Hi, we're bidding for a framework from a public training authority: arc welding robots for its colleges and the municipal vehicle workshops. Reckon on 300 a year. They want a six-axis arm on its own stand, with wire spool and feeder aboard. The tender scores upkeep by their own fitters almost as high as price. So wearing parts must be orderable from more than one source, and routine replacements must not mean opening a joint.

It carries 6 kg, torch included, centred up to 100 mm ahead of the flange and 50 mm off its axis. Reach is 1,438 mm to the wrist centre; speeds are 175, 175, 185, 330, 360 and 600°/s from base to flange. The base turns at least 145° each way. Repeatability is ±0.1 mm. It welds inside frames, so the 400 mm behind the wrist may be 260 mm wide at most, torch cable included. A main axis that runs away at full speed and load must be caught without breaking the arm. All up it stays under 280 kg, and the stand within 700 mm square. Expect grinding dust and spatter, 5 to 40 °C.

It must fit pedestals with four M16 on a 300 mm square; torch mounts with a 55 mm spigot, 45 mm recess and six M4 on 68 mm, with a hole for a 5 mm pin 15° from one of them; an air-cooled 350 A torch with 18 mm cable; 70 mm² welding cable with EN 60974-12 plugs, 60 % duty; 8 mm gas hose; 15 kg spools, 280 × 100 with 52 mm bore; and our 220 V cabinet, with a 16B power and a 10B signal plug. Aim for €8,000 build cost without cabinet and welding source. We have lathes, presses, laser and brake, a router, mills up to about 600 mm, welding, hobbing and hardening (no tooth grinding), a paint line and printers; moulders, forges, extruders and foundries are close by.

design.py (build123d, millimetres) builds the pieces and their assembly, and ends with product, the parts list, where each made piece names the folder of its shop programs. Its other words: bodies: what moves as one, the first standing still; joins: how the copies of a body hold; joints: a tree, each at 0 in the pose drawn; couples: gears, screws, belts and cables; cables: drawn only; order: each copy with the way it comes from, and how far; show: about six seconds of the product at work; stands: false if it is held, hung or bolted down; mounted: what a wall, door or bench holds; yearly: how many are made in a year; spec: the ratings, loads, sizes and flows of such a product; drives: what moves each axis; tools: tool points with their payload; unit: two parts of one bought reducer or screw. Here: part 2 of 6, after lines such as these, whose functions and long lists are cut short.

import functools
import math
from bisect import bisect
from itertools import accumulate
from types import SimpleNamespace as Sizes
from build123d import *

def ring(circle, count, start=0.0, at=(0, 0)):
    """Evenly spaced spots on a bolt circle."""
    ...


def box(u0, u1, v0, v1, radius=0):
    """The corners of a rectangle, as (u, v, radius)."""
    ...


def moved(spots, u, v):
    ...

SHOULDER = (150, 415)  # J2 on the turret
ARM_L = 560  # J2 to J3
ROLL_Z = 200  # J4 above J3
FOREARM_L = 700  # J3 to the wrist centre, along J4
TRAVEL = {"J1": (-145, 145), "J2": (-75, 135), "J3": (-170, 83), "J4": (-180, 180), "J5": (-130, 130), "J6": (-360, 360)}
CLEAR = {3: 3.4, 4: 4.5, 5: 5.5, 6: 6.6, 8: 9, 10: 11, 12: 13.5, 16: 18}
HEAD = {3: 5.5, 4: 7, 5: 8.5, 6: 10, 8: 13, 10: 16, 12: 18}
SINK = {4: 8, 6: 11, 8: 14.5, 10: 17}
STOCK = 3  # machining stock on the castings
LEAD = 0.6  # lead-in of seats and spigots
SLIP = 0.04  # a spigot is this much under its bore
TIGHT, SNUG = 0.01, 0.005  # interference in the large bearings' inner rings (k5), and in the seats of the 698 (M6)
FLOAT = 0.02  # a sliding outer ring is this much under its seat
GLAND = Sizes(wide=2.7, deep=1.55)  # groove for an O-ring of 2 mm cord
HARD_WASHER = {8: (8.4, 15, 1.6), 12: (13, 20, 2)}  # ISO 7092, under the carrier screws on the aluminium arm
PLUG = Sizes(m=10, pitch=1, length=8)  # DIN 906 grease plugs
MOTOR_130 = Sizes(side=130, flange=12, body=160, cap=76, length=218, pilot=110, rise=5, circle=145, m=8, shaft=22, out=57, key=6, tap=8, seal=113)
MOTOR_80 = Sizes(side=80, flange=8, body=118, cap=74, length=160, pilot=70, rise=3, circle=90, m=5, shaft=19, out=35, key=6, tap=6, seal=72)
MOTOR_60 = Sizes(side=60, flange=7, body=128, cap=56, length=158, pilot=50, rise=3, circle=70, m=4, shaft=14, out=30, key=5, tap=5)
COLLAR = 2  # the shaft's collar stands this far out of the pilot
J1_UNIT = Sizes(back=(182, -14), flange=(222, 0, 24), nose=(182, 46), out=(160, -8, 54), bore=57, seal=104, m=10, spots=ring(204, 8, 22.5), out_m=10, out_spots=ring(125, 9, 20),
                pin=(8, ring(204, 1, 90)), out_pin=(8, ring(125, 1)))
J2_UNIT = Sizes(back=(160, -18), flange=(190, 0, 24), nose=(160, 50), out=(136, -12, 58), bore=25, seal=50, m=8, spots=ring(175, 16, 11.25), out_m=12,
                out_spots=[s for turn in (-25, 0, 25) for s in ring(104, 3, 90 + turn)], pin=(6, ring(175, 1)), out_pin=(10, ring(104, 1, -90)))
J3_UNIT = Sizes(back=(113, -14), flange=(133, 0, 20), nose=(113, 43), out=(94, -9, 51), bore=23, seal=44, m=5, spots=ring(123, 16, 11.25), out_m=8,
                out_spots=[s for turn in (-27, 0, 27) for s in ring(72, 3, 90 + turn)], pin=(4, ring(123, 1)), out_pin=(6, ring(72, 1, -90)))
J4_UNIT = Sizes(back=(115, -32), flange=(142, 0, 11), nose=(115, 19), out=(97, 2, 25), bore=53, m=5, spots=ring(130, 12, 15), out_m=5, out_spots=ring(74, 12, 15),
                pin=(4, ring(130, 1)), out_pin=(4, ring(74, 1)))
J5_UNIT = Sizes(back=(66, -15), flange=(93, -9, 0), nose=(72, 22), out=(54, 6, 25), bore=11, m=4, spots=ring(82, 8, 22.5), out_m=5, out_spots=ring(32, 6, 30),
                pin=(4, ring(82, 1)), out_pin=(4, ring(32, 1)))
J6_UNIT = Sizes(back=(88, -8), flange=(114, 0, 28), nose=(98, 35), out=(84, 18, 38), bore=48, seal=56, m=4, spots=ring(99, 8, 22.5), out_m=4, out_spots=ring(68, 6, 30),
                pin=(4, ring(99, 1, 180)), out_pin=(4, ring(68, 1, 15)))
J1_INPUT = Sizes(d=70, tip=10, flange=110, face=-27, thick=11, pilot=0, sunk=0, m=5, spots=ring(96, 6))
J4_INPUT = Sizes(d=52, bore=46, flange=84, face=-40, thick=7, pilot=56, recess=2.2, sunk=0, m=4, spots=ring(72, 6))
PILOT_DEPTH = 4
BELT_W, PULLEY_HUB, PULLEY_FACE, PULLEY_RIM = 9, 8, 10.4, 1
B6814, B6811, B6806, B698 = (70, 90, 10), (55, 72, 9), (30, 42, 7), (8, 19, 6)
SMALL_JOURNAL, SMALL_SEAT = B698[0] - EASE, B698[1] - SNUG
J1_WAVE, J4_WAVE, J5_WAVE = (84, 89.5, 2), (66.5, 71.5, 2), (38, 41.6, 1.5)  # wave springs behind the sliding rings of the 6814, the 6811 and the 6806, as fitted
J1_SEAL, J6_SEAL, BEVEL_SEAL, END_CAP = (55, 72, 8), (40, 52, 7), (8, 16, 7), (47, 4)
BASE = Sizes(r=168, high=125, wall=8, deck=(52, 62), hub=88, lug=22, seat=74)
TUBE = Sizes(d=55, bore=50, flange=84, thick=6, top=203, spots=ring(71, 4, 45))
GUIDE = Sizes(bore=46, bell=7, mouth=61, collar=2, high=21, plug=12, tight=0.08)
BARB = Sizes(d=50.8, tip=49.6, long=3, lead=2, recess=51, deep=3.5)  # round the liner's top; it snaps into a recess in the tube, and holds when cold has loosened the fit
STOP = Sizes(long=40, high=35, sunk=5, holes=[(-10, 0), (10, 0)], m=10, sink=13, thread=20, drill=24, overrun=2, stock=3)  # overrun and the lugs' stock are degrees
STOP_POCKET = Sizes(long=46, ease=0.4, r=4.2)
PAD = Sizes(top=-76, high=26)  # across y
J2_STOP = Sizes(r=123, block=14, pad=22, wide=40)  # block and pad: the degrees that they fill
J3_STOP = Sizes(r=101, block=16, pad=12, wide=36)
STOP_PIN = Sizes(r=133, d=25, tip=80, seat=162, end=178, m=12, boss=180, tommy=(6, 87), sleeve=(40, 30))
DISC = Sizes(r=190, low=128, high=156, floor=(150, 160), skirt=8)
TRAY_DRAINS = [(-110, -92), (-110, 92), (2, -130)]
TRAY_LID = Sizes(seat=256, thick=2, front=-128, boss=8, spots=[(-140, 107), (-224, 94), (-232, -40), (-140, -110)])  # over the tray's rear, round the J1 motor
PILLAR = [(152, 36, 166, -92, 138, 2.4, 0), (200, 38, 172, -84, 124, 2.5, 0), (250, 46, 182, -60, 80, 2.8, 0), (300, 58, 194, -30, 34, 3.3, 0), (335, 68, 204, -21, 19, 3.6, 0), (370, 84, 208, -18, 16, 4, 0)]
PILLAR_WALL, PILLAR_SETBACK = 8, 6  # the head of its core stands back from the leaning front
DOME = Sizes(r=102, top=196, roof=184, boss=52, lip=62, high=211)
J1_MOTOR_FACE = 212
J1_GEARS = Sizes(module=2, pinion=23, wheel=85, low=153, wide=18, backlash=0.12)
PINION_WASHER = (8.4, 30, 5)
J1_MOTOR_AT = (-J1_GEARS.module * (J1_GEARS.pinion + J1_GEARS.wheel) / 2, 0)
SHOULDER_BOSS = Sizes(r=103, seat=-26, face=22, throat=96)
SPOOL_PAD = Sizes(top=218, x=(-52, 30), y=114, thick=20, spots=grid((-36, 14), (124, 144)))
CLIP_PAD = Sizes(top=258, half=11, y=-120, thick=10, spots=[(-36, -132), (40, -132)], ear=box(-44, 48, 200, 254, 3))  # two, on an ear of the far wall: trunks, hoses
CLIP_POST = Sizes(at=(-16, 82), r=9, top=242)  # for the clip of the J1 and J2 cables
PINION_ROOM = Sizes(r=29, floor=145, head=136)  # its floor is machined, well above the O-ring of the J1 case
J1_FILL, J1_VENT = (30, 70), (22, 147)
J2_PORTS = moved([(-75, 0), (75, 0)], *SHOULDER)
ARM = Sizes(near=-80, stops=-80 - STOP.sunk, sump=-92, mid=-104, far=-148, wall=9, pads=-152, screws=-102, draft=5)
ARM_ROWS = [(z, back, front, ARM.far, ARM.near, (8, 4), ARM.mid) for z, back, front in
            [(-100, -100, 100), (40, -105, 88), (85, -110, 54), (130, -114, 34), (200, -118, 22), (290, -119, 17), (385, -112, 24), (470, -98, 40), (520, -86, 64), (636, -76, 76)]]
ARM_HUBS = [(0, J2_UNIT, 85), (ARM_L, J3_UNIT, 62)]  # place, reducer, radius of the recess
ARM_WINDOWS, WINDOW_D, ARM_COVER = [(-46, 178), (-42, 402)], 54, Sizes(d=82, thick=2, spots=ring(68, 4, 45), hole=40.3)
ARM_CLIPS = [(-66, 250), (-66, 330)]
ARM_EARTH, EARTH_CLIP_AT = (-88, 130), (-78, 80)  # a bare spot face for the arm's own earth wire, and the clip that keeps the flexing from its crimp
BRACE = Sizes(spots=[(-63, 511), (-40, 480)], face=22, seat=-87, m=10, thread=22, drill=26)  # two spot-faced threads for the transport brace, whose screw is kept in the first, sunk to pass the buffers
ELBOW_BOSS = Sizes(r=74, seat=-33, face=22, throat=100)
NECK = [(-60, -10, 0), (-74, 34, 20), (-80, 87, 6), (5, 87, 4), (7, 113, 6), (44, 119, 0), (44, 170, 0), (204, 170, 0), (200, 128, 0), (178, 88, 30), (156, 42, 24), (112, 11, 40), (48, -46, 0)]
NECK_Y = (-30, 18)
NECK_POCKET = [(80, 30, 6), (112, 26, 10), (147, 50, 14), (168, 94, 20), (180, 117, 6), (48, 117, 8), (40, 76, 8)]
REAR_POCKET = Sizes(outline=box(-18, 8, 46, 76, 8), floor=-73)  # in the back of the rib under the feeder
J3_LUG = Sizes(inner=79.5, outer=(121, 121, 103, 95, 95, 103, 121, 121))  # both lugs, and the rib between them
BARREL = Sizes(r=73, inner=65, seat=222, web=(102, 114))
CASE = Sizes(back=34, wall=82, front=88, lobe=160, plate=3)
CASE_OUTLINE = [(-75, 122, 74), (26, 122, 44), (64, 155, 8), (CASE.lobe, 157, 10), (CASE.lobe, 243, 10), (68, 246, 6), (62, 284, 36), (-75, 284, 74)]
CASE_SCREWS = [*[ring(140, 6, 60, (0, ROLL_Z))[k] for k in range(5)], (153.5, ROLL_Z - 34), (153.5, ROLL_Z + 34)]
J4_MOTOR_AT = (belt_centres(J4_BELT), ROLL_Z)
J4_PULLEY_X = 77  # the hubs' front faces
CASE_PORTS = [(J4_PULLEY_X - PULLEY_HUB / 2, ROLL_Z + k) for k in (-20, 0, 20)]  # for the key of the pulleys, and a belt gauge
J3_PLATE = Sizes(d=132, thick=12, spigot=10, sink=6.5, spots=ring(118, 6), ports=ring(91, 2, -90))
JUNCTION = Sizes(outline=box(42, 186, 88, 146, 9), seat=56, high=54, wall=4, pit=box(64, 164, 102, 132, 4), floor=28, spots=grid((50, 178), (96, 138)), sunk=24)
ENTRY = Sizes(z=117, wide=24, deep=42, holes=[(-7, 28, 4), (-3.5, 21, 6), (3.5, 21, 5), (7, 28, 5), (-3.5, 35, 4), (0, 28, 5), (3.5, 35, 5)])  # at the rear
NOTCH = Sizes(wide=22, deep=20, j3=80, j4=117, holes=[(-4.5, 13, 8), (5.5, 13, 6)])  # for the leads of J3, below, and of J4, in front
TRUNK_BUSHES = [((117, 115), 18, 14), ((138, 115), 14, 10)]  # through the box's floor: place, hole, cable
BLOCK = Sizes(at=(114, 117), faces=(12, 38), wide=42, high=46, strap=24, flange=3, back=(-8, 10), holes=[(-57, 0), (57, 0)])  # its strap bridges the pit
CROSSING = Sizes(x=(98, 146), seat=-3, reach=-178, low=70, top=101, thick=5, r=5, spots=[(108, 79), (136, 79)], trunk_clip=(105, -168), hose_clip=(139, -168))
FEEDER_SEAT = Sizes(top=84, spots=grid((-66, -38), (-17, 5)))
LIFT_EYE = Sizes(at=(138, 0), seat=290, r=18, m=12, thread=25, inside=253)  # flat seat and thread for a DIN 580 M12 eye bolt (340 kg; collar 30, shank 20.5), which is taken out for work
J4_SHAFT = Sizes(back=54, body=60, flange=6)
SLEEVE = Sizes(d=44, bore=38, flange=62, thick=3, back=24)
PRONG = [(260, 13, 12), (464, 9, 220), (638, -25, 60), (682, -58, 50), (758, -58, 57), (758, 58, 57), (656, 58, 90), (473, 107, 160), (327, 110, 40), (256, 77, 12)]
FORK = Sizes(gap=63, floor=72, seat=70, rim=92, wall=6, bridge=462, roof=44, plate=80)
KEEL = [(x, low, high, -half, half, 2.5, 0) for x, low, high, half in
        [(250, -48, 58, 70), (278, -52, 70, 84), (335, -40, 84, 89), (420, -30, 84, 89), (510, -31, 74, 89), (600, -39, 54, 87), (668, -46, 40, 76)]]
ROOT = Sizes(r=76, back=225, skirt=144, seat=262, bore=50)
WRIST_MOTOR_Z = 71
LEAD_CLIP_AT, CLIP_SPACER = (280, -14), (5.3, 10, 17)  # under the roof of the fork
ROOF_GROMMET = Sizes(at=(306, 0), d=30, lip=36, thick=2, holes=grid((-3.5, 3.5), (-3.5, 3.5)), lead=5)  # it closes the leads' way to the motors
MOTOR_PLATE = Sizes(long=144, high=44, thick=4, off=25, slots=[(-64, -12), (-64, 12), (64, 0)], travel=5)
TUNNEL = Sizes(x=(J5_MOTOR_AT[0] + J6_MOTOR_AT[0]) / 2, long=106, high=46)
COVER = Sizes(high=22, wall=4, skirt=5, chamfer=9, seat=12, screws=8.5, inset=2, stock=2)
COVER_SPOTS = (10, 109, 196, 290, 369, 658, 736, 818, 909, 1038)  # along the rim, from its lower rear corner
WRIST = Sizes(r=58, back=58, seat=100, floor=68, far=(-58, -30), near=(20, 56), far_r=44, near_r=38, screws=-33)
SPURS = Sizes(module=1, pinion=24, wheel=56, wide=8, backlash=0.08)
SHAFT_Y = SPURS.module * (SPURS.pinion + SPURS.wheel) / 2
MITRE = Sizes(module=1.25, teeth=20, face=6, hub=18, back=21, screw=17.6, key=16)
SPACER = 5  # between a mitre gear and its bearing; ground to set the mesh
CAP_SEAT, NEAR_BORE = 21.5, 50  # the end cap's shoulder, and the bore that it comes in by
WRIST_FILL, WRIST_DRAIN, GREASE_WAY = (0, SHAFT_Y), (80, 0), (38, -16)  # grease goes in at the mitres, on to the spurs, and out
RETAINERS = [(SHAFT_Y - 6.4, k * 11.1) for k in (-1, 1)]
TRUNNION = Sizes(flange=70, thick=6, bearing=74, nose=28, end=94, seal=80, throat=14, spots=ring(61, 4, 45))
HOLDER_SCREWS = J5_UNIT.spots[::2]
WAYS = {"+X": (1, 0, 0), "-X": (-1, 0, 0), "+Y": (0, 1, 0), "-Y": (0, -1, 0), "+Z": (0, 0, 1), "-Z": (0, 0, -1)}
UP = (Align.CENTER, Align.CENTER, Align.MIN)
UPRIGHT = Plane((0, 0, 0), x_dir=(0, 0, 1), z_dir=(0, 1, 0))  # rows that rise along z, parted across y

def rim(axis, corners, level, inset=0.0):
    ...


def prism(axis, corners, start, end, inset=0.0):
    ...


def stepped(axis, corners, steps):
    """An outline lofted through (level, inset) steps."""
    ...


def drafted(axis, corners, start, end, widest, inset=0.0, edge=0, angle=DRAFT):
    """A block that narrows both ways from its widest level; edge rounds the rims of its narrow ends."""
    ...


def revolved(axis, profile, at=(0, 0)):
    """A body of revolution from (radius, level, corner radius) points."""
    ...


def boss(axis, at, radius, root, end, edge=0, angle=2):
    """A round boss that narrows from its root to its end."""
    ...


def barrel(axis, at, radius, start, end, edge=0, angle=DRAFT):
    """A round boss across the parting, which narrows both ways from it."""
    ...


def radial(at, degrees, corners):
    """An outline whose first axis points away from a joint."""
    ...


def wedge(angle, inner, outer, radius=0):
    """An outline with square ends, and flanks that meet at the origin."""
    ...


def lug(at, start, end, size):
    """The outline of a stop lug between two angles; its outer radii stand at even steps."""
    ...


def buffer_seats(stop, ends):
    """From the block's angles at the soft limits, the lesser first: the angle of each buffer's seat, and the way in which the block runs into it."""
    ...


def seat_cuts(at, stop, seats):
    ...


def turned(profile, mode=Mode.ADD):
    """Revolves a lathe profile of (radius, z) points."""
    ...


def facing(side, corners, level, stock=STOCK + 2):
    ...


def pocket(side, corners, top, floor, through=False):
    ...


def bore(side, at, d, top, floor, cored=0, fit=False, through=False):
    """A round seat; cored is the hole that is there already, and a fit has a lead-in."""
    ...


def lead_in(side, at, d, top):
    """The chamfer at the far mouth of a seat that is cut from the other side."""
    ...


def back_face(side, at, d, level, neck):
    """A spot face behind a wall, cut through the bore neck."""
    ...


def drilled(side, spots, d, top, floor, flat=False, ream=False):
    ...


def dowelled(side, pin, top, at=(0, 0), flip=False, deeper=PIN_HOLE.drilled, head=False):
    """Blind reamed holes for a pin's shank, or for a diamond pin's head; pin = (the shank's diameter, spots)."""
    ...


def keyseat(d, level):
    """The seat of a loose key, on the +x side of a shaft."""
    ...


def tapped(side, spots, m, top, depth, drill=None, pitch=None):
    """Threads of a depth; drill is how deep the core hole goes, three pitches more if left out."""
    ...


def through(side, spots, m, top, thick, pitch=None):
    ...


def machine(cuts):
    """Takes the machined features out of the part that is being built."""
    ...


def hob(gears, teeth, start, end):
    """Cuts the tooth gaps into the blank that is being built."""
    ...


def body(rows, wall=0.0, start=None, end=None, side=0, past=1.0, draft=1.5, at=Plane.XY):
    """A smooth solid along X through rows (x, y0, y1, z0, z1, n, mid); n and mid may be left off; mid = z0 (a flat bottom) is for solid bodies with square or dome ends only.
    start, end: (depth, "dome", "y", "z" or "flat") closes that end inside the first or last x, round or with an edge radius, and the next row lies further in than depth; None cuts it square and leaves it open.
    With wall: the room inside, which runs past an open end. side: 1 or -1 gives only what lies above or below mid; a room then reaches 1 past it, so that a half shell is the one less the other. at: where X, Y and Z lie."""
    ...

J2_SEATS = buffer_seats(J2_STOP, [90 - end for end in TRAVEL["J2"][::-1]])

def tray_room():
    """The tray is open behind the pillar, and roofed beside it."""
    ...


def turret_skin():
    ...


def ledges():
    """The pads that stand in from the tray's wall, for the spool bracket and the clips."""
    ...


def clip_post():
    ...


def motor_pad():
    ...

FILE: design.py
@functools.cache
def turret_room():
    """The tray and the pillar, and the underside with the rooms of the J1 gears."""
    low, (top, back, front, *across) = DISC.low - STOCK, PILLAR[3]
    with BuildPart() as room:
        add(tray_room())
        add(body(PILLAR, at=UPRIGHT).moved(Pos(-0.5, 0, 0)), mode=Mode.SUBTRACT)
        add(body([(DISC.floor[1] + 1, *PILLAR[0][1:]), *PILLAR[1:3], (top, back, front - PILLAR_SETBACK, *across)], PILLAR_WALL, end=(16, "dome"), at=UPRIGHT))
        add(prism("X", box(-34, 40, 204, 246, 14), 20, 80))  # the window that carries the pillar's core
        add(revolved("Z", [(118, low), (DISC.r - DISC.skirt, low), (DISC.r - DISC.skirt - 1, DISC.floor[0], 5), (119, DISC.floor[0], 5)]))
        with BuildPart(mode=Mode.SUBTRACT):
            add(revolved("Z", [(0, 150), (DOME.r + 1, 150), (DOME.r, DOME.top, 8), (DOME.boss + 4, DOME.top, 4), (DOME.boss, DOME.high, 3), (0, DOME.high)]))
            add(boss("Z", J1_MOTOR_AT, 38, J1_MOTOR_FACE - 10, low + 6, edge=5))
            add(motor_pad())
            add(ledges())
            add(prism("Z", box(108, 163, -23, 23, 5), low, DISC.floor[0] + 2))  # the socket of the J1 stop, under the floor and over it
            add(prism("Z", box(92, 172, -20, 20), DISC.floor[1] - 2, STOP_PIN.boss))
            add(clip_post())
            for at in TRAY_LID.spots:
                add(boss("Z", at, TRAY_LID.boss, TRAY_LID.seat + 2, TRAY_LID.seat - 14, edge=3))
            add(prism("Z", box(J1_VENT[0] - 30, J1_VENT[0] + 22, 100, 183), low, DISC.floor[0] + 2))  # rib round the vent, which also feeds the ring as it freezes
        add(boss("Z", (0, 0), J1_UNIT.back[0] / 2 - STOCK - 2, low, DOME.roof - STOCK, edge=4))
        add(boss("Z", (0, 0), DOME.lip / 2 - STOCK, DOME.roof - 10, DOME.high + 1))
        add(boss("Z", J1_MOTOR_AT, PINION_ROOM.r, J1_MOTOR_FACE + STOCK + 1, PINION_ROOM.floor + STOCK, edge=4))
    return room.part


def motor_spots(motor, at=(0, 0)):
    return ring(motor.circle, 4, 45, at)


J1_BEARING_TOP = DOME.roof + B6814[2]
J1_SEAL_Z = J1_BEARING_TOP + J1_WAVE[2]
GUIDE_Z = J1_SEAL_Z + J1_SEAL[2]  # its collar lies behind the seal
TURRET_CUTS = [
    bore("-Z", (0, 0), 2 * DISC.r + 6, DISC.low - STOCK - 1, DISC.low, cored=160),
    bore("-Z", (0, 0), J1_UNIT.back[0], DISC.low, DOME.roof - 6, cored=166, fit=True),
    bore("-Z", (0, 0), J1_UNIT.back[0] - 4, DOME.roof - 6, DOME.roof, cored=50),
    bore("-Z", (0, 0), B6814[1] + FLOAT, DOME.roof, J1_SEAL_Z, cored=52, fit=True),
    bore("-Z", (0, 0), J1_SEAL[1], J1_SEAL_Z, GUIDE_Z + GUIDE.collar, cored=52, fit=True),
    bore("-Z", (0, 0), DOME.lip, GUIDE_Z + GUIDE.collar, DOME.high, cored=52, fit=True, through=True),
    tapped("-Z", J1_UNIT.spots, 10, DISC.low, 19),
    dowelled("-Z", J1_UNIT.pin, DISC.low, flip=True),
    bore("-Z", (STOP_PIN.r, 0), STOP_PIN.d, DISC.low, STOP_PIN.seat, fit=True),
    through("-Z", [(STOP_PIN.r, 0)], STOP_PIN.m, STOP_PIN.seat, STOP_PIN.boss - STOP_PIN.seat),
    drilled("-Z", TRAY_DRAINS, 9, *DISC.floor),
    facing("+Z", box(J1_MOTOR_AT[0] - 70, J1_MOTOR_AT[0] + 70, -70, 70, 11), J1_MOTOR_FACE),
    facing("+Z", box(-58, 36, 108, 172, 11), SPOOL_PAD.top),
    facing("+Z", box(-54, 58, -160, -114, 11), CLIP_PAD.top),
    facing("+Z", box(-262, -110, -136, 136), TRAY_LID.seat),
    bore("+Z", J1_MOTOR_AT, MOTOR_130.pilot, J1_MOTOR_FACE, J1_MOTOR_FACE - 6, cored=58, fit=True),
    tapped("+Z", motor_spots(MOTOR_130, J1_MOTOR_AT), 8, J1_MOTOR_FACE, 15),
    drilled("+Z", [J1_MOTOR_AT], PINION_WASHER[1] + 6, PINION_ROOM.floor + STOCK + 1, PINION_ROOM.floor, flat=True),
    drilled("+Z", [J1_MOTOR_AT], HEAD[8] + 5, PINION_ROOM.floor, PINION_ROOM.head, flat=True),
    drilled("+Z", [CLIP_POST.at], 2 * CLIP_POST.r + 4, CLIP_POST.top + STOCK + 1, CLIP_POST.top, flat=True),
    tapped("+Z", [CLIP_POST.at], 5, CLIP_POST.top, 11),
    tapped("+Z", TRAY_LID.spots, 4, TRAY_LID.seat, 9.5),
    tapped("+Z", SPOOL_PAD.spots, 8, SPOOL_PAD.top, 16),
    through("+Z", CLIP_PAD.spots, 5, CLIP_PAD.top, CLIP_PAD.thick),
    tapped("+Z", [J1_FILL], PLUG.m, DOME.top, 12, drill=14, pitch=PLUG.pitch),
    bore("-Y", SHOULDER, J2_UNIT.flange[0] + 4, SHOULDER_BOSS.seat - 8, SHOULDER_BOSS.seat, cored=146),
    bore("-Y", SHOULDER, J2_UNIT.back[0], SHOULDER_BOSS.seat, SHOULDER_BOSS.seat - J2_UNIT.back[1] + 2, cored=SHOULDER_BOSS.throat, fit=True),
    bore("-Y", SHOULDER, MOTOR_130.pilot, SHOULDER_BOSS.seat - J2_UNIT.back[1] + 2, SHOULDER_BOSS.face + STOCK, cored=SHOULDER_BOSS.throat, fit=True, through=True),
    tapped("-Y", moved(J2_UNIT.spots, *SHOULDER), 8, SHOULDER_BOSS.seat, 18),
    dowelled("-Y", J2_UNIT.pin, SHOULDER_BOSS.seat, SHOULDER),
    *seat_cuts(SHOULDER, J2_STOP, J2_SEATS),
    bore("+Y", SHOULDER, 2 * SHOULDER_BOSS.r + 2, SHOULDER_BOSS.face + 8, SHOULDER_BOSS.face, cored=SHOULDER_BOSS.throat),
    lead_in("+Y", SHOULDER, MOTOR_130.pilot, SHOULDER_BOSS.face),
    tapped("+Y", motor_spots(MOTOR_130, SHOULDER), 8, SHOULDER_BOSS.face, 16),
    tapped("+Y", J2_PORTS, PLUG.m, SHOULDER_BOSS.face, 11, drill=29, pitch=PLUG.pitch),
    tapped("+Y", [J1_VENT], PLUG.m, DISC.r, 12, drill=103, pitch=PLUG.pitch),
]


def make_turret():
    with BuildPart() as turret:
        add(turret_skin())
        add(turret_room(), mode=Mode.SUBTRACT)
        machine(TURRET_CUTS)
    return turret.part


# ---- Lower arm: A356, hollow; the core stands on two prints, and the harness runs through their windows

STOP_Z = (J2_STOP.r, ARM_L - J3_STOP.r)


@functools.cache
def arm_skin():
    with BuildPart() as skin:
        add(body(ARM_ROWS, start=(ARM_ROWS[0][2], "z"), end=(ARM_ROWS[-1][2], "z"), draft=ARM.draft, at=UPRIGHT))
        for at in ARM_WINDOWS:
            add(boss("Y", at, ARM_COVER.d / 2 + 1, ARM.far + 16, ARM.pads - STOCK, edge=2, angle=5))
        for at in [*ARM_CLIPS, ARM_EARTH, EARTH_CLIP_AT]:
            add(boss("Y", at, 11, ARM.far + 8, ARM.pads - STOCK, edge=2, angle=8))
        for z, _, r in ARM_HUBS:
            add(boss("Y", (0, z), r, ARM.far - 4, ARM.screws - STOCK, edge=6), mode=Mode.SUBTRACT)
            add(boss("Y", (0, z), 18, ARM.near + 1, ARM.sump, edge=3, angle=4), mode=Mode.SUBTRACT)  # room for the reducer's grease
    return skin.part


@functools.cache
def arm_room():
    rows = [(104, -112, 44, *ARM_ROWS[0][3:]), *ARM_ROWS[3:8], (488, -94, 47, *ARM_ROWS[0][3:])]
    with BuildPart() as room:
        add(body(rows, ARM.wall, draft=ARM.draft, at=UPRIGHT))
        for z in STOP_Z:  # metal for the threads of the stops
            add(drafted("Y", box(-20, 60, z - 26, z + 26, 8), ARM.near, ARM.stops - STOP.drill - 5, ARM.near, edge=4), mode=Mode.SUBTRACT)
        add(boss("Y", BRACE.spots[1], BRACE.face / 2 + 2, ARM.near, BRACE.seat - BRACE.drill - 6, edge=4), mode=Mode.SUBTRACT)
        for at in ARM_WINDOWS:
            add(boss("Y", at, WINDOW_D / 2, ARM.far + 14, ARM.pads - 30))
    return room.part


def stop_pocket(z, degrees, stop):
    corners = wedge(stop.block, stop.r - STOP_POCKET.long / 2, stop.r + STOP_POCKET.long / 2 + 1, STOP_POCKET.r)
    return pocket("+Y", radial((0, z), degrees, moved(corners, -STOP_POCKET.ease, 0)), ARM.near + 1, ARM.stops)


ARM_SEAT, ARM_END = ARM.near - PILOT_DEPTH, ARM_ROWS[0][0] + 2.5
ARM_PORTS = through("-Y", [(0, z) for z, _, _ in ARM_HUBS], PLUG.m, ARM.screws - STOCK, ARM.sump - ARM.screws + STOCK, PLUG.pitch)
ARM_CUTS = [  # the arm is longer than the mill's travel, so its seats are cut on the router, both in one set-up
    stop_pocket(0, 90, J2_STOP),
    stop_pocket(ARM_L, -90, J3_STOP),
    *[bore("+Y", (0, z), unit.out[0] + 8, ARM.near + 1, ARM.near - 1, cored=34) for z, unit, _ in ARM_HUBS],
    *[bore("+Y", (0, z), unit.out[0], ARM.near - 1, ARM_SEAT, cored=34, fit=True) for z, unit, _ in ARM_HUBS],
    *[drilled("+Y", moved(unit.out_spots, 0, z), CLEAR[unit.out_m], ARM_SEAT, ARM.screws - STOCK - 1) for z, unit, _ in ARM_HUBS],
    *[dowelled("+Y", unit.out_pin, ARM_SEAT, (0, z), deeper=0.5) for z, unit, _ in ARM_HUBS],
    tapped("+Y", [(0, z + u) for z in STOP_Z for u, _ in STOP.holes], STOP.m, ARM.stops, STOP.thread, drill=STOP.drill),
    drilled("+Y", BRACE.spots, BRACE.face, ARM.near + 1, BRACE.seat, flat=True),
    tapped("+Y", BRACE.spots, BRACE.m, BRACE.seat, BRACE.thread, drill=BRACE.drill),
    pocket("+Y", box(-32, 32, ARM_END - 23, ARM_END, 11), ARM.near + 1, ARM.mid - 30),  # a flat where the gate stood
    *[bore("-Y", at, d, ARM.pads - STOCK - 1, ARM.pads, cored=cored) for spots, d, cored in ((ARM_WINDOWS, ARM_COVER.d + 8, WINDOW_D - 6), ([*ARM_CLIPS, ARM_EARTH, EARTH_CLIP_AT], 28, 0)) for at in spots],
    *[drilled("-Y", moved(unit.out_spots, 0, z), HARD_WASHER[unit.out_m][1] + 1, ARM.screws - STOCK - 1, ARM.screws, flat=True) for z, unit, _ in ARM_HUBS],
    tapped("-Y", [s for at in ARM_WINDOWS for s in moved(ARM_COVER.spots, *at)] + ARM_CLIPS, 5, ARM.pads, 14, drill=17),
    tapped("-Y", [EARTH_CLIP_AT], 5, ARM.pads, 11),
    tapped("-Y", [ARM_EARTH], 6, ARM.pads, 12, drill=19),
]


def make_lower_arm():
    with BuildPart() as arm:
        add(arm_skin())
        add(arm_room(), mode=Mode.SUBTRACT)
        machine([ARM_PORTS, *ARM_CUTS])
    return arm.part


# ---- Elbow housing: A356, parted across y; one core through the belt case and the barrel

ROLL = (0, ROLL_Z)
J3_SEATS = buffer_seats(J3_STOP, [end - 90 for end in TRAVEL["J3"]])


@functools.cache
def elbow_skin():
    at, front = ELBOW_BOSS, BARREL.seat + STOCK
    with BuildPart() as skin:
        add(drafted("Y", NECK, *NECK_Y, 0, edge=2.5, angle=2))
        add(drafted("Y", NECK_POCKET, NECK_Y[0] - 1, 0, NECK_Y[0] - 1, edge=4, angle=3), mode=Mode.SUBTRACT)
        add(barrel("Y", (0, 0), at.r, at.seat - STOCK, at.face + STOCK, edge=2.5))
        add(drafted("Y", lug((0, 0), J3_SEATS[1][0] - STOP.stock, J3_SEATS[0][0] + 360 + STOP.stock, J3_LUG), PAD.top, 0, 0))
        add(drafted("Y", JUNCTION.outline, 0, JUNCTION.seat + STOCK, 0, inset=-2))
        add(revolved("X", [(0, 60), (BARREL.r, 60), (BARREL.r, front + 3), (0, front + 3)], ROLL) & drafted("Y", box(0, front + 1, 0, 400), -90, 90, 0))
        add(prism("X", CASE_OUTLINE, 20, 100) & drafted("Y", box(CASE.back - STOCK - 3, CASE.front + STOCK + 3, 0, 400), -90, 170, 0, angle=1.2))
        add(drafted("Y", JUNCTION.pit, JUNCTION.seat + STOCK + 1, JUNCTION.floor, JUNCTION.seat + STOCK + 1, angle=3), mode=Mode.SUBTRACT)
        add(drafted("Y", box(*CROSSING.x, CROSSING.low, CROSSING.top, 4), 1, CROSSING.seat - STOCK, 1, inset=-1, angle=3))
        add(revolved("Z", [(0, 262), (LIFT_EYE.r + 8, 262), (LIFT_EYE.r, LIFT_EYE.seat + 2, 3), (0, LIFT_EYE.seat + STOCK)], LIFT_EYE.at))
        add(boss("Y", (0, 0), J3_UNIT.back[0] / 2 - STOCK - 1, at.seat - STOCK - 1, at.seat - J3_UNIT.back[1] - 1, edge=3), mode=Mode.SUBTRACT)
        for end in (at.seat, at.face + STOCK + 1):
            add(boss("Y", (0, 0), at.throat / 2 - STOCK - 1, end, 0), mode=Mode.SUBTRACT)
    return skin.part


LOBE_ROOM = box(40, J4_MOTOR_AT[0] + 35, ROLL_Z - 35, ROLL_Z + 35, 14)


@functools.cache
def elbow_room():
    web, seat, r = BARREL.web, J4_UNIT.back[0] / 2 - STOCK, BARREL.inner
    with BuildPart() as room:
        add(revolved("X", [(0, 10), (r - 2, 10), (r - 2, web[0], 5), (B6811[1] / 2 - 6, web[0], 2), (B6811[1] / 2 - 6, web[1] + 2, 2), (r, web[1] + 2, 5),
                           (r, BARREL.seat - 36, 8), (seat, BARREL.seat - 24, 5), (seat, BARREL.seat + 20), (0, BARREL.seat + 20)], ROLL))
        add(prism("X", LOBE_ROOM, 10, CASE.wall - 2))
        add(boss("Z", LIFT_EYE.at, LIFT_EYE.m, ROLL_Z + r + 1, LIFT_EYE.inside, edge=3, angle=10), mode=Mode.SUBTRACT)
    return room.part


def slot(at, width, travel):
    """A slot along the first axis, as an outline."""
    return box(at[0] - (width + travel) / 2, at[0] + (width + travel) / 2, at[1] - width / 2, at[1] + width / 2, width / 2 - 0.05)


J4_SHOULDER = BARREL.web[1] + 2
J4_BEARING_X = J4_SHOULDER - B6811[2]
J4_TRAVEL = 4  # of the motor, to tension the belt
BOX_HOLES = tapped("+Y", [(74, 110), (156, 110)], 8, JUNCTION.floor, 10, drill=JUNCTION.floor)  # they hold the casting on the mill, and are plugged
ELBOW_CUTS = [
    bore("-Y", (0, 0), 2 * ELBOW_BOSS.r + 3, ELBOW_BOSS.seat - STOCK - 1, ELBOW_BOSS.seat, cored=104),
    bore("-Y", (0, 0), J3_UNIT.back[0], ELBOW_BOSS.seat, ELBOW_BOSS.seat - J3_UNIT.back[1] + 2, cored=90, fit=True),
    bore("-Y", (0, 0), ELBOW_BOSS.throat, ELBOW_BOSS.seat - J3_UNIT.back[1] + 2, ELBOW_BOSS.face + STOCK, cored=90, fit=True, through=True),
    tapped("-Y", J3_UNIT.spots, J3_UNIT.m, ELBOW_BOSS.seat, 13),
    dowelled("-Y", J3_UNIT.pin, ELBOW_BOSS.seat),
    pocket("-Y", box(CROSSING.x[0] - 5, CROSSING.x[1] + 5, CROSSING.low - 5, CROSSING.top + 5, 9), CROSSING.seat - STOCK - 1, CROSSING.seat),
    tapped("-Y", CROSSING.spots, 6, CROSSING.seat, 13),
    *seat_cuts((0, 0), J3_STOP, J3_SEATS),
    pocket("-Y", moved(box(-32, 32, 0, 24, 11), LIFT_EYE.at[0], LIFT_EYE.seat), -LIFT_EYE.r - 3, LIFT_EYE.r + 3),
    bore("+Y", (0, 0), 2 * ELBOW_BOSS.r + 3, ELBOW_BOSS.face + STOCK + 1, ELBOW_BOSS.face, cored=ELBOW_BOSS.throat),
    lead_in("+Y", (0, 0), ELBOW_BOSS.throat, ELBOW_BOSS.face),
    facing("+Y", box(36, 192, 82, 149, 11), JUNCTION.seat),
    pocket("+Y", box(CASE.front, CASE.front + 24, 144, 256, 11), CASE.lobe + 1, 78),
    pocket("+Y", box(-94, 4, FEEDER_SEAT.top, FEEDER_SEAT.top + 20, 7), NECK_Y[1] + 1, NECK_Y[0] - 1),
    *[drilled("+Y", [at], d, JUNCTION.floor, NECK_Y[0] - 1, flat=True) for at, d, _ in TRUNK_BUSHES],
    tapped("+Y", J3_PLATE.spots, 6, ELBOW_BOSS.face, 14),
    tapped("+Y", JUNCTION.spots, 4, JUNCTION.seat, 13),
    tapped("+Y", moved(BLOCK.holes, *BLOCK.at), 4, JUNCTION.seat, 11),
    tapped("+Y", CASE_PORTS, 8, CASE.lobe, 11, drill=14),
    facing("-X", box(-82, 166, 121, 290), CASE.back, stock=7),
    pocket("-X", box(J4_MOTOR_AT[0] - 35, J4_MOTOR_AT[0] + 34.5, ROLL_Z - 33, ROLL_Z + 33, 11), CASE.wall - 8, CASE.wall),
    pocket("-X", slot(J4_MOTOR_AT, MOTOR_60.pilot + 0.2, J4_TRAVEL), CASE.wall, CASE.front, through=True),
    drilled("-X", motor_spots(MOTOR_60, J4_MOTOR_AT), CLEAR[4] + J4_TRAVEL, CASE.wall, CASE.front),
    tapped("-X", CASE_SCREWS, 4, CASE.back, 10),
    pocket("-X", REAR_POCKET.outline, REAR_POCKET.floor - 8, REAR_POCKET.floor),
    bore("+X", ROLL, 2 * BARREL.r + 4, BARREL.seat + STOCK + 2, BARREL.seat, cored=104),
    bore("+X", ROLL, J4_UNIT.back[0], BARREL.seat, BARREL.seat - 34, cored=106, fit=True, through=True),
    bore("+X", ROLL, B6811[1] + FLOAT, J4_SHOULDER, J4_BEARING_X - J4_WAVE[2], cored=58, fit=True),
    bore("+X", ROLL, B6811[1] - 6, J4_BEARING_X - J4_WAVE[2], BARREL.web[0], cored=58, through=True),
    tapped("+X", moved(J4_UNIT.spots, *ROLL), 5, BARREL.seat, 12),
    dowelled("+X", J4_UNIT.pin, BARREL.seat, ROLL),
    tapped("+Z", FEEDER_SEAT.spots, 8, FEEDER_SEAT.top, 17),
    tapped("+Z", [LIFT_EYE.at], LIFT_EYE.m, LIFT_EYE.seat, LIFT_EYE.thread),
]


def make_elbow_housing():
    with BuildPart() as elbow:
        add(elbow_skin())
        add(elbow_room(), mode=Mode.SUBTRACT)
        machine([BOX_HOLES, *ELBOW_CUTS])
    return elbow.part


# ---- Forearm: A356, parted across y; one core for the fork, the root and the lead chamber

NOSE = (FOREARM_L, 0)
COVER_SCREWS = [(round(p.X, 1), round(p.Z, 1)) for s in COVER_SPOTS for p in [rim("Y", PRONG, 0, COVER.screws).position_at(s, position_mode=PositionMode.LENGTH)]]
OUTPUT_X = BARREL.seat + J4_UNIT.out[2]
PLATE_SLOTS = {side: [(TUNNEL.x + way * u, WRIST_MOTOR_Z + v) for u, v in MOTOR_PLATE.slots] for side, way in (("+Y", 1), ("-Y", -1))}


@functools.cache
def forearm_skin():
    top, z = FORK.rim + STOCK, WRIST_MOTOR_Z
    with BuildPart() as skin:
        add(drafted("Y", PRONG, -top, top, 0, angle=1.2))
        add(body(KEEL, at=Plane.XZ))
        add(revolved("X", [(0, ROOT.back - 6), (ROOT.r, ROOT.back - 6), (ROOT.r, ROOT.seat + 6, 6), (0, ROOT.seat + 6)]))
        for way in (1, -1):
            with BuildPart(mode=Mode.SUBTRACT):  # the belt pocket
                add(drafted("Y", PRONG, way * (top + 1), way * FORK.floor, way * top, inset=COVER.inset + FORK.wall - 1, angle=3))
                for at in COVER_SCREWS:
                    add(boss("Y", at, 6, way * (FORK.floor - 1), way * (top + 2), angle=3), mode=Mode.SUBTRACT)
                plate = box(TUNNEL.x - MOTOR_PLATE.long / 2, TUNNEL.x + MOTOR_PLATE.long / 2, z - 28, z + 45, 6)
                add(drafted("Y", plate, way * (FORK.floor - 1), way * (FORK.plate + 2), way * (FORK.floor - 1), angle=3), mode=Mode.SUBTRACT)
            tunnel = box(TUNNEL.x - TUNNEL.long / 2, TUNNEL.x + TUNNEL.long / 2, z - TUNNEL.high / 2, z + TUNNEL.high / 2, 5)
            add(stepped("Y", tunnel, [(0, 1.2), (way * (top + 1), -1)]), mode=Mode.SUBTRACT)
            add(boss("Y", NOSE, J5_UNIT.nose[0] / 2 - STOCK - 2, way * (FORK.floor + 1), way * (FORK.gap - 1)), mode=Mode.SUBTRACT)
    return skin.part


@functools.cache
def forearm_room():
    gap, mouth = FORK.gap, ROOT.skirt / 2 - STOCK
    with BuildPart() as room:
        add(prism("X", box(-gap, gap, -110, FORK.roof, 16), ROOT.seat + 2, FORK.bridge + 20))
        add(prism("Z", box(FORK.bridge, FOREARM_L + 90, -gap, gap, 22), -110, 140))
        add(revolved("X", [(0, ROOT.back - 30), (mouth, ROOT.back - 30), (mouth, OUTPUT_X - 7, 3), (ROOT.bore / 2 - STOCK, OUTPUT_X - 7), (ROOT.bore / 2 - STOCK, ROOT.seat + 8), (0, ROOT.seat + 8)]))
        # the chamber for the motors' leads, and their way in from the fork
        add(prism("Y", [(272, FORK.roof + 6, 5), (TUNNEL.x - 45, FORK.roof + 6, 0), (TUNNEL.x - 45, 92, 0), (312, 92, 20), (272, 74, 6)], -gap + 6, gap - 6))
        add(boss("Z", ROOF_GROMMET.at, ROOF_GROMMET.d / 2, FORK.roof - 2, FORK.roof + 8, angle=0))
    return room.part


def prong_cuts(side):
    way, z = sum(WAYS[side]), WRIST_MOTOR_Z
    half = MOTOR_PLATE.long / 2 + MOTOR_PLATE.travel + 2
    return [
        facing(side, box(248, 765, -64, 116), way * FORK.rim),
        pocket(side, box(TUNNEL.x - half, TUNNEL.x + half, z - 23, z + 23, 5), way * (FORK.plate + 3), way * FORK.plate),
        bore(side, NOSE, J5_UNIT.flange[0] + 2, way * (FORK.floor + 1), way * FORK.seat, cored=58),
        bore(side, NOSE, J5_UNIT.nose[0], way * FORK.seat, way * FORK.gap, cored=58, fit=True, through=True),
        tapped(side, COVER_SCREWS, 4, way * FORK.rim, 11),
        tapped(side, PLATE_SLOTS[side], 4, way * FORK.plate, 10),
        tapped(side, moved(J5_UNIT.spots if way < 0 else HOLDER_SCREWS, *NOSE), 4, way * FORK.seat, FORK.seat - FORK.gap, drill=FORK.seat - FORK.gap),
    ]


# They hold the casting on the mill, and are plugged; they run on through the fillet under the roof
PRONG_HOLES = [through(side, [(330, 27), (520, 30), (620, 15)], 8, way * FORK.floor, FORK.floor - FORK.gap + 2) for side, way in (("+Y", 1), ("-Y", -1))]
LEAD_CLIP_CUT = through("-Z", [LEAD_CLIP_AT], 5, FORK.roof, FORK.wall)
FOREARM_CUTS = [
    *prong_cuts("+Y"),
    *prong_cuts("-Y"),
    drilled("-Y", moved(J5_UNIT.pin[1], *NOSE), J5_UNIT.pin[0], -FORK.seat, -FORK.gap, ream=True),
    bore("-X", (0, 0), 2 * ROOT.r + 20, ROOT.back - 7, ROOT.back, cored=132),
    bore("-X", (0, 0), ROOT.skirt, ROOT.back, OUTPUT_X - PILOT_DEPTH, cored=40),
    bore("-X", (0, 0), J4_UNIT.out[0], OUTPUT_X - PILOT_DEPTH, OUTPUT_X, cored=40, fit=True),
    bore("-X", (0, 0), SLEEVE.flange + 0.2, OUTPUT_X, OUTPUT_X + SLEEVE.thick, cored=40),
    bore("-X", (0, 0), ROOT.bore, OUTPUT_X + SLEEVE.thick, ROOT.seat + 2, cored=40, through=True),
    back_face("-X", (0, 0), 85, ROOT.seat, ROOT.bore),
    drilled("-X", J4_UNIT.out_spots, CLEAR[5], OUTPUT_X, ROOT.seat),
    dowelled("-X", J4_UNIT.out_pin, OUTPUT_X),
]

def make_forearm():
    with BuildPart() as forearm:
        add(forearm_skin())
        add(forearm_room(), mode=Mode.SUBTRACT)
        machine([*PRONG_HOLES, *FOREARM_CUTS, LEAD_CLIP_CUT])
    return forearm.part


# ---- Belt covers and junction box: thin A356 castings, parted at the rim, each over a core


def cover_level(way, height):
    return way * (FORK.rim + height)


@functools.cache
def cover_skin(way):
    with BuildPart() as skin:
        add(stepped("Y", PRONG, [(cover_level(way, h), COVER.inset + more) for h, more in ((-COVER.stock, -0.1), (COVER.skirt, 0.3), (COVER.high, COVER.chamfer))]))
        fillet(skin.faces().sort_by(Axis.Y)[-1 if way > 0 else 0].edges(), 3)
    return skin.part


@functools.cache
def cover_room(way):
    wall = COVER.wall
    with BuildPart() as room:
        add(stepped("Y", PRONG, [(cover_level(way, h), COVER.inset + more) for h, more in ((-COVER.stock, wall), (COVER.skirt - 1, wall + 0.4), (COVER.high - wall, COVER.chamfer + 2.5))]))
        for at in COVER_SCREWS:
            add(boss("Y", at, 6.5, cover_level(way, COVER.high), cover_level(way, -4), angle=3), mode=Mode.SUBTRACT)
    return room.part


def cover_cuts(way):
    inside, outside = ("-Y", "+Y")[::way]
    return [
        facing(inside, box(248, 765, -64, 116), way * FORK.rim),
        drilled(outside, COVER_SCREWS, SINK[4], way * (FORK.rim + COVER.high), way * (FORK.rim + COVER.seat), flat=True),
        drilled(inside, COVER_SCREWS, CLEAR[4], way * FORK.rim, way * (FORK.rim + COVER.seat + 1)),
    ]


def belt_cover(way):
    with BuildPart() as cover:
        add(cover_skin(way))
        add(cover_room(way), mode=Mode.SUBTRACT)
        machine(cover_cuts(way))
    return cover.part


def make_near_cover():
    return belt_cover(1)


def make_far_cover():
    return belt_cover(-1)


JUNCTION_LOW, JUNCTION_TOP = JUNCTION.seat - COVER.stock, JUNCTION.seat + JUNCTION.high


def junction_skin():
    return drafted("Y", JUNCTION.outline, JUNCTION_LOW, JUNCTION_TOP, JUNCTION_LOW, edge=3)


def junction_room():
    with BuildPart() as room:
        add(drafted("Y", JUNCTION.outline, JUNCTION_LOW, JUNCTION_TOP - JUNCTION.wall, JUNCTION_LOW, inset=JUNCTION.wall, edge=2))
        for u, v in JUNCTION.spots:  # the corners take the screws
            add(drafted("Y", box(u - 6, u + 6, v - 6, v + 6, 4), JUNCTION_TOP, JUNCTION_LOW - 2, JUNCTION_LOW - 2, angle=-1.2), mode=Mode.SUBTRACT)
    return room.part


JUNCTION_CUTS = [
    facing("-Y", box(36, 192, 82, 152), JUNCTION.seat),
    pocket("-Y", box(32, 54, ENTRY.z - ENTRY.wide / 2, ENTRY.z + ENTRY.wide / 2, 5.5), JUNCTION.seat, JUNCTION.seat + ENTRY.deep),
    pocket("-Y", box(NOTCH.j3 - NOTCH.wide / 2, NOTCH.j3 + NOTCH.wide / 2, 78, 100, 5.5), JUNCTION.seat, JUNCTION.seat + NOTCH.deep),
    pocket("-Y", box(174, 196, NOTCH.j4 - NOTCH.wide / 2, NOTCH.j4 + NOTCH.wide / 2, 5.5), JUNCTION.seat, JUNCTION.seat + NOTCH.deep),
    drilled("+Y", JUNCTION.spots, SINK[4], JUNCTION_TOP, JUNCTION_TOP - JUNCTION.sunk, flat=True),
    drilled("+Y", JUNCTION.spots, CLEAR[4], JUNCTION_TOP - JUNCTION.sunk, JUNCTION.seat),
]


def make_junction_box():
    with BuildPart() as cover:
        add(junction_skin())
        add(junction_room(), mode=Mode.SUBTRACT)
        machine(JUNCTION_CUTS)
    return cover.part


# ---- Wrist housing: A356, parted across z, bored from the solid


@functools.cache
def wrist_casting():
    front, (far, far_in), (near_in, near) = WRIST.seat + STOCK, WRIST.far, WRIST.near
    cheeks = [(WRIST.far_r, [(-60, far - 1.5), (42, far - 1.5), (80, far + 10), (80, far_in + 1), (-60, far_in + 1)]),
              (WRIST.near_r, [(-60, near_in - 1), (80, near_in - 1), (80, near - 8), (40, near + STOCK + 1), (-60, near + STOCK + 1)])]
    with BuildPart() as casting:
        add(revolved("X", [(0, 50), (WRIST.r, 50), (WRIST.r, 110), (0, 110)]) & drafted("Z", box(WRIST.back - 1, front + 1, -90, 90), -70, 70, 0))
        for r, plan in cheeks:
            side = [(-r, -r, r - 0.5), (14, -r, 40), (84, -22, 0), (84, 22, 0), (14, r, 40), (-r, r, r - 0.5)]
            add(prism("Y", side, -70, 70) & drafted("Z", plan, -60, 60, 0))
    return casting.part


OFFSET = (SHAFT_Y, 0)
REAR_BEARING_X = MITRE.back + SPACER
J5_NOSE_Y, J5_OUTPUT_Y = -FORK.seat + J5_UNIT.nose[1] + 1, -FORK.seat + J5_UNIT.out[2]
WRIST_HOLES = [
    tapped("+X", RETAINERS, 3, WRIST.floor, 7),
    drilled("+X", [GREASE_WAY], 5, WRIST.floor, 14),
    through("+Z", [WRIST_FILL], PLUG.m, WRIST.near_r, 14, PLUG.pitch),
    tapped("-Z", [WRIST_DRAIN], PLUG.m, -WRIST.r, 11, drill=15, pitch=PLUG.pitch),
]
WRIST_CUTS = [
    bore("+X", (0, 0), 2 * WRIST.r + 4, WRIST.seat + STOCK + 2, WRIST.seat),
    bore("+X", (0, 0), J6_UNIT.back[0], WRIST.seat, WRIST.floor, fit=True),
    bore("+X", OFFSET, SPURS.module * (SPURS.pinion + 2) + 1.5, WRIST.seat, WRIST.floor),
    bore("+X", (0, 0), J6_SEAL[1], WRIST.floor, WRIST.floor - J6_SEAL[2], fit=True),
    bore("+X", (0, 0), J6_SEAL[0] + 4, WRIST.floor - J6_SEAL[2], WRIST.back - 3),
    bore("+X", OFFSET, SMALL_SEAT, WRIST.floor, REAR_BEARING_X, fit=True),
    drilled("+X", [OFFSET], 15, REAR_BEARING_X, 10, flat=True),
    tapped("+X", J6_UNIT.spots, 4, WRIST.seat, 11),
    dowelled("+X", J6_UNIT.pin, WRIST.seat),
    facing("+Y", box(-46, 56, -46, 46), WRIST.near[1], stock=6),
    bore("+Y", (0, 0), NEAR_BORE, WRIST.near[1], CAP_SEAT + END_CAP[1] + 1, fit=True),
    bore("+Y", (0, 0), END_CAP[0], CAP_SEAT + END_CAP[1] + 1, CAP_SEAT, fit=True),
    bore("+Y", (0, 0), 44, CAP_SEAT, WRIST.near[0] - 2, through=True),
    bore("+Y", (0, 0), 44, WRIST.far[1] + 2, WRIST.screws),
    tapped("+Y", TRUNNION.spots, 4, WRIST.near[1], 8),
    bore("-Y", (0, 0), J5_UNIT.nose[0] + 3, WRIST.far[0] - 2, J5_NOSE_Y),
    bore("-Y", (0, 0), J5_UNIT.out[0], J5_NOSE_Y, J5_OUTPUT_Y, fit=True),
    drilled("-Y", J5_UNIT.out_spots, CLEAR[5], J5_OUTPUT_Y, WRIST.screws),
    dowelled("-Y", J5_UNIT.out_pin, J5_OUTPUT_Y),
]


def make_wrist_housing():
    with BuildPart() as wrist:
        add(wrist_casting())
        machine(WRIST_CUTS + WRIST_HOLES)
    return wrist.part


# ---- Turned pieces; z runs as the link's coordinate along their axis


def chamfered(profile):
    """A lathe profile; a third number breaks that corner."""
    pts, out = [Vector(p[0], p[1]) for p in profile], []
    for k, p in enumerate(profile):
        ends = [pts[k] + (q - pts[k]).normalized() * p[2] for q in (pts[k - 1], pts[(k + 1) % len(pts)])] if p[2:] else [pts[k]]
        out += [(round(q.X, 4), round(q.Y, 4)) for q in ends]
    return out


def lathe_piece(profile, cuts=(), teeth=None):
    with BuildPart() as piece:
        turned(profile)
        if teeth:
            hob(*teeth)
        machine(cuts)
    return piece.part


def spigot(d):
    return (d - SLIP) / 2


def spigot_groove(bore_d, level):
    """A groove round a spigot, for an O-ring of that bore."""
    turned([spot[:2] for spot in box(bore_d / 2, bore_d / 2 + 3, level - GLAND.wide / 2, level + GLAND.wide / 2)], Mode.SUBTRACT)


TUBE_PROFILE = chamfered([(TUBE.bore / 2, BASE.deck[0] - TUBE.thick, 1), (TUBE.flange / 2, BASE.deck[0] - TUBE.thick, LEAD), (TUBE.flange / 2, BASE.deck[0], LEAD),
                          (spigot(TUBE.d), BASE.deck[0]), (spigot(TUBE.d), TUBE.top, 1.2),
                          (BARB.recess / 2, TUBE.top, 0.2), (BARB.recess / 2, TUBE.top - BARB.deep), (TUBE.bore / 2, TUBE.top - BARB.deep)])
TUBE_CUTS = [drilled("-Z", TUBE.spots, CLEAR[5], BASE.deck[0] - TUBE.thick, BASE.deck[0])]


def make_cable_tube():
    return lathe_piece(TUBE_PROFILE, TUBE_CUTS)


LINER_SEAT, LINER_D = BASE.deck[0] - TUBE.thick, TUBE.bore + GUIDE.tight
LINER_END, GUIDE_END = LINER_SEAT - GUIDE.bell + 2, GUIDE_Z + GUIDE.high
LINER_OUTSIDE = [(GUIDE.mouth / 2, LINER_END, 0.3), (GUIDE.mouth / 2, LINER_SEAT, 0.3), (LINER_D / 2, LINER_SEAT), (LINER_D / 2, TUBE.top - BARB.long),
                 (BARB.d / 2, TUBE.top - BARB.long), (BARB.d / 2, TUBE.top - BARB.lead), (BARB.tip / 2, TUBE.top), (GUIDE.bore / 2, TUBE.top, LEAD)]
GUIDE_OUTSIDE = [((DOME.lip + GUIDE.tight) / 2, GUIDE_END, LEAD), ((DOME.lip + GUIDE.tight) / 2, GUIDE_Z + GUIDE.collar), (J1_SEAL[1] / 2 - 0.2, GUIDE_Z + GUIDE.collar, 0.3), (J1_SEAL[1] / 2 - 0.2, GUIDE_Z, 0.3),
                 (GUIDE.bore / 2, GUIDE_Z, LEAD)]


def bell_bush(outside):
    """The profile starts at the mouth."""
    mouth = outside[0][1]
    with BuildPart() as bush:
        turned(chamfered([(GUIDE.bore / 2, mouth), *outside]))
        fillet(bush.edges().filter_by(GeomType.CIRCLE).filter_by_position(Axis.Z, mouth - 0.1, mouth + 0.1).sort_by(SortBy.RADIUS)[0], GUIDE.bell)
    return bush.part


def make_tube_liner():
    return bell_bush(LINER_OUTSIDE)


def make_cable_guide():
    return bell_bush(GUIDE_OUTSIDE)


RELIEF = Sizes(d=9.4, wide=3)  # behind an M12 thread
STOP_PIN_PROFILE = chamfered([(0, STOP_PIN.tip), (spigot(STOP_PIN.d), STOP_PIN.tip, 1), (spigot(STOP_PIN.d), STOP_PIN.seat, 1), (RELIEF.d / 2, STOP_PIN.seat), (RELIEF.d / 2, STOP_PIN.seat + RELIEF.wide),
                              (STOP_PIN.m / 2, STOP_PIN.seat + RELIEF.wide), (STOP_PIN.m / 2, STOP_PIN.end, 1.2), (0, STOP_PIN.end)])
STOP_PIN_CUTS = [drilled("+X", [(0, STOP_PIN.tommy[1])], STOP_PIN.tommy[0], STOP_PIN.d / 2, -STOP_PIN.d / 2)]  # for the bar that tightens it


def make_stop_pin():
    return lathe_piece(STOP_PIN_PROFILE, STOP_PIN_CUTS)


PINION_Z = (J1_GEARS.low - 1, J1_GEARS.low + J1_GEARS.wide + 1, J1_MOTOR_FACE - MOTOR_130.rise - COLLAR)  # face, end of the teeth, end of the hub
PINION_BORE, KEYWAY_TO, KEYWAY_W = MOTOR_130.shaft + 0.02, MOTOR_130.shaft / 2 + 2.8, MOTOR_130.key + 0.03
PINION_PROFILE = chamfered([(PINION_BORE / 2, PINION_Z[0], 0.3), (J1_GEARS.module * (J1_GEARS.pinion / 2 + 1), PINION_Z[0], 0.5), (J1_GEARS.module * (J1_GEARS.pinion / 2 + 1), PINION_Z[1], 0.5),
                            (19, PINION_Z[1]), (19, PINION_Z[2], LEAD), (PINION_BORE / 2, PINION_Z[2], LEAD)])


def make_j1_pinion():
    with BuildPart() as pinion:
        turned(PINION_PROFILE)
        hob(J1_GEARS, J1_GEARS.pinion, *PINION_Z[:2])
        with Locations((KEYWAY_TO / 2, 0, PINION_Z[0])):
            Box(KEYWAY_TO, KEYWAY_W, PINION_Z[2] - PINION_Z[0], align=UP, mode=Mode.SUBTRACT)
    return pinion.part


WHEEL_Z = (J1_GEARS.low, J1_GEARS.low + J1_GEARS.wide)
WHEEL_SEAT, WHEEL_JOURNAL = DISC.low - J1_INPUT.face, B6814[0] + TIGHT
WHEEL_PROFILE = chamfered([(29, WHEEL_SEAT, LEAD), (J1_INPUT.flange / 2, WHEEL_SEAT), (J1_INPUT.flange / 2, WHEEL_Z[0], LEAD), (J1_GEARS.module * (J1_GEARS.wheel / 2 + 1), WHEEL_Z[0], 0.5),
                           (J1_GEARS.module * (J1_GEARS.wheel / 2 + 1), WHEEL_Z[1], 0.5), (38, WHEEL_Z[1]), (38, DOME.roof), (WHEEL_JOURNAL / 2, DOME.roof), (WHEEL_JOURNAL / 2, J1_BEARING_TOP - 0.5, LEAD), (29, J1_BEARING_TOP - 0.5, LEAD)])
WHEEL_CUTS = [drilled("-Z", J1_INPUT.spots, CLEAR[5], WHEEL_SEAT, WHEEL_Z[1])]


def make_centre_gear():
    return lathe_piece(WHEEL_PROFILE, WHEEL_CUTS, (J1_GEARS, J1_GEARS.wheel, *WHEEL_Z))


J3_MOTOR_FACE = ELBOW_BOSS.face + J3_PLATE.thick
J3_SPIGOT, J3_SPIGOT_END = ELBOW_BOSS.throat - SLIP / 2, ELBOW_BOSS.face - J3_PLATE.spigot  # a close fit in the bored throat: it centres the input gear
J3_GROOVE = (ELBOW_BOSS.throat - 3, ELBOW_BOSS.face - J3_PLATE.spigot / 2)
J3_PLATE_PROFILE = chamfered([(MOTOR_80.pilot / 2, J3_SPIGOT_END, LEAD), (J3_SPIGOT / 2, J3_SPIGOT_END, LEAD), (J3_SPIGOT / 2, ELBOW_BOSS.face),
                              (J3_PLATE.d / 2, ELBOW_BOSS.face, 0.3), (J3_PLATE.d / 2, J3_MOTOR_FACE, LEAD), (MOTOR_80.pilot / 2, J3_MOTOR_FACE, LEAD)])
J3_PLATE_CUTS = [
    drilled("+Z", J3_PLATE.spots, SINK[6], J3_MOTOR_FACE, J3_MOTOR_FACE - J3_PLATE.sink, flat=True),
    drilled("+Z", J3_PLATE.spots, CLEAR[6], J3_MOTOR_FACE - J3_PLATE.sink, ELBOW_BOSS.face),
    tapped("+Z", motor_spots(MOTOR_80), 5, J3_MOTOR_FACE, 10),  # blind, so that no grease passes the screws
    tapped("+Z", J3_PLATE.ports, PLUG.m, J3_MOTOR_FACE, 7.5, pitch=PLUG.pitch),
    drilled("+Z", J3_PLATE.ports, 4, J3_MOTOR_FACE - 10, J3_SPIGOT_END),
]


def make_j3_motor_plate():
    with BuildPart() as motor_plate:
        turned(J3_PLATE_PROFILE)
        spigot_groove(*J3_GROOVE)
        machine(J3_PLATE_CUTS)
    return motor_plate.part


J4_INPUT_X, J4_JOURNAL = BARREL.seat + J4_INPUT.face, B6811[0] + TIGHT
J4_SHAFT_PROFILE = chamfered([(J4_INPUT.bore / 2, J4_SHAFT.back, LEAD), (J4_JOURNAL / 2, J4_SHAFT.back, LEAD), (J4_JOURNAL / 2, J4_SHOULDER), (J4_SHAFT.body / 2, J4_SHOULDER), (J4_SHAFT.body / 2, J4_INPUT_X - J4_SHAFT.flange),
                              (J4_INPUT.flange / 2, J4_INPUT_X - J4_SHAFT.flange, LEAD), (J4_INPUT.flange / 2, J4_INPUT_X, LEAD), (spigot(J4_INPUT.pilot), J4_INPUT_X), (spigot(J4_INPUT.pilot), J4_INPUT_X + 2, 0.4), (J4_INPUT.bore / 2, J4_INPUT_X + 2, 0.4)])
J4_KEY_X = J4_PULLEY_X - PULLEY_HUB / 2  # a small key, as the wall is thin
J4_SHAFT_CUTS = [drilled("+Z", J4_INPUT.spots, CLEAR[4], J4_INPUT_X, J4_INPUT_X - J4_SHAFT.flange), keyseat(B6811[0], J4_KEY_X)]


def make_j4_shaft():
    return lathe_piece(J4_SHAFT_PROFILE, J4_SHAFT_CUTS)


SLEEVE_PROFILE = chamfered([(SLEEVE.bore / 2, SLEEVE.back, 1), (SLEEVE.d / 2, SLEEVE.back, 1), (SLEEVE.d / 2, OUTPUT_X), (SLEEVE.flange / 2, OUTPUT_X, 0.3),
                            (SLEEVE.flange / 2, OUTPUT_X + SLEEVE.thick, 0.3), (SLEEVE.bore / 2, OUTPUT_X + SLEEVE.thick, 1.5)])


def make_guide_sleeve():
    return lathe_piece(SLEEVE_PROFILE)


BEVEL_BEARINGS = (SHAFT_Y + REAR_BEARING_X, TRUNNION.end - B698[2])  # the outer one stands close behind the belt
TRUNNION_TOP, TRUNNION_JOURNAL, SEAL_SEAT = WRIST.near[1] + TRUNNION.thick, B6806[0] + TIGHT, BEVEL_SEAL[1] / 2  # the lip seal sits between the bearings, against a shoulder
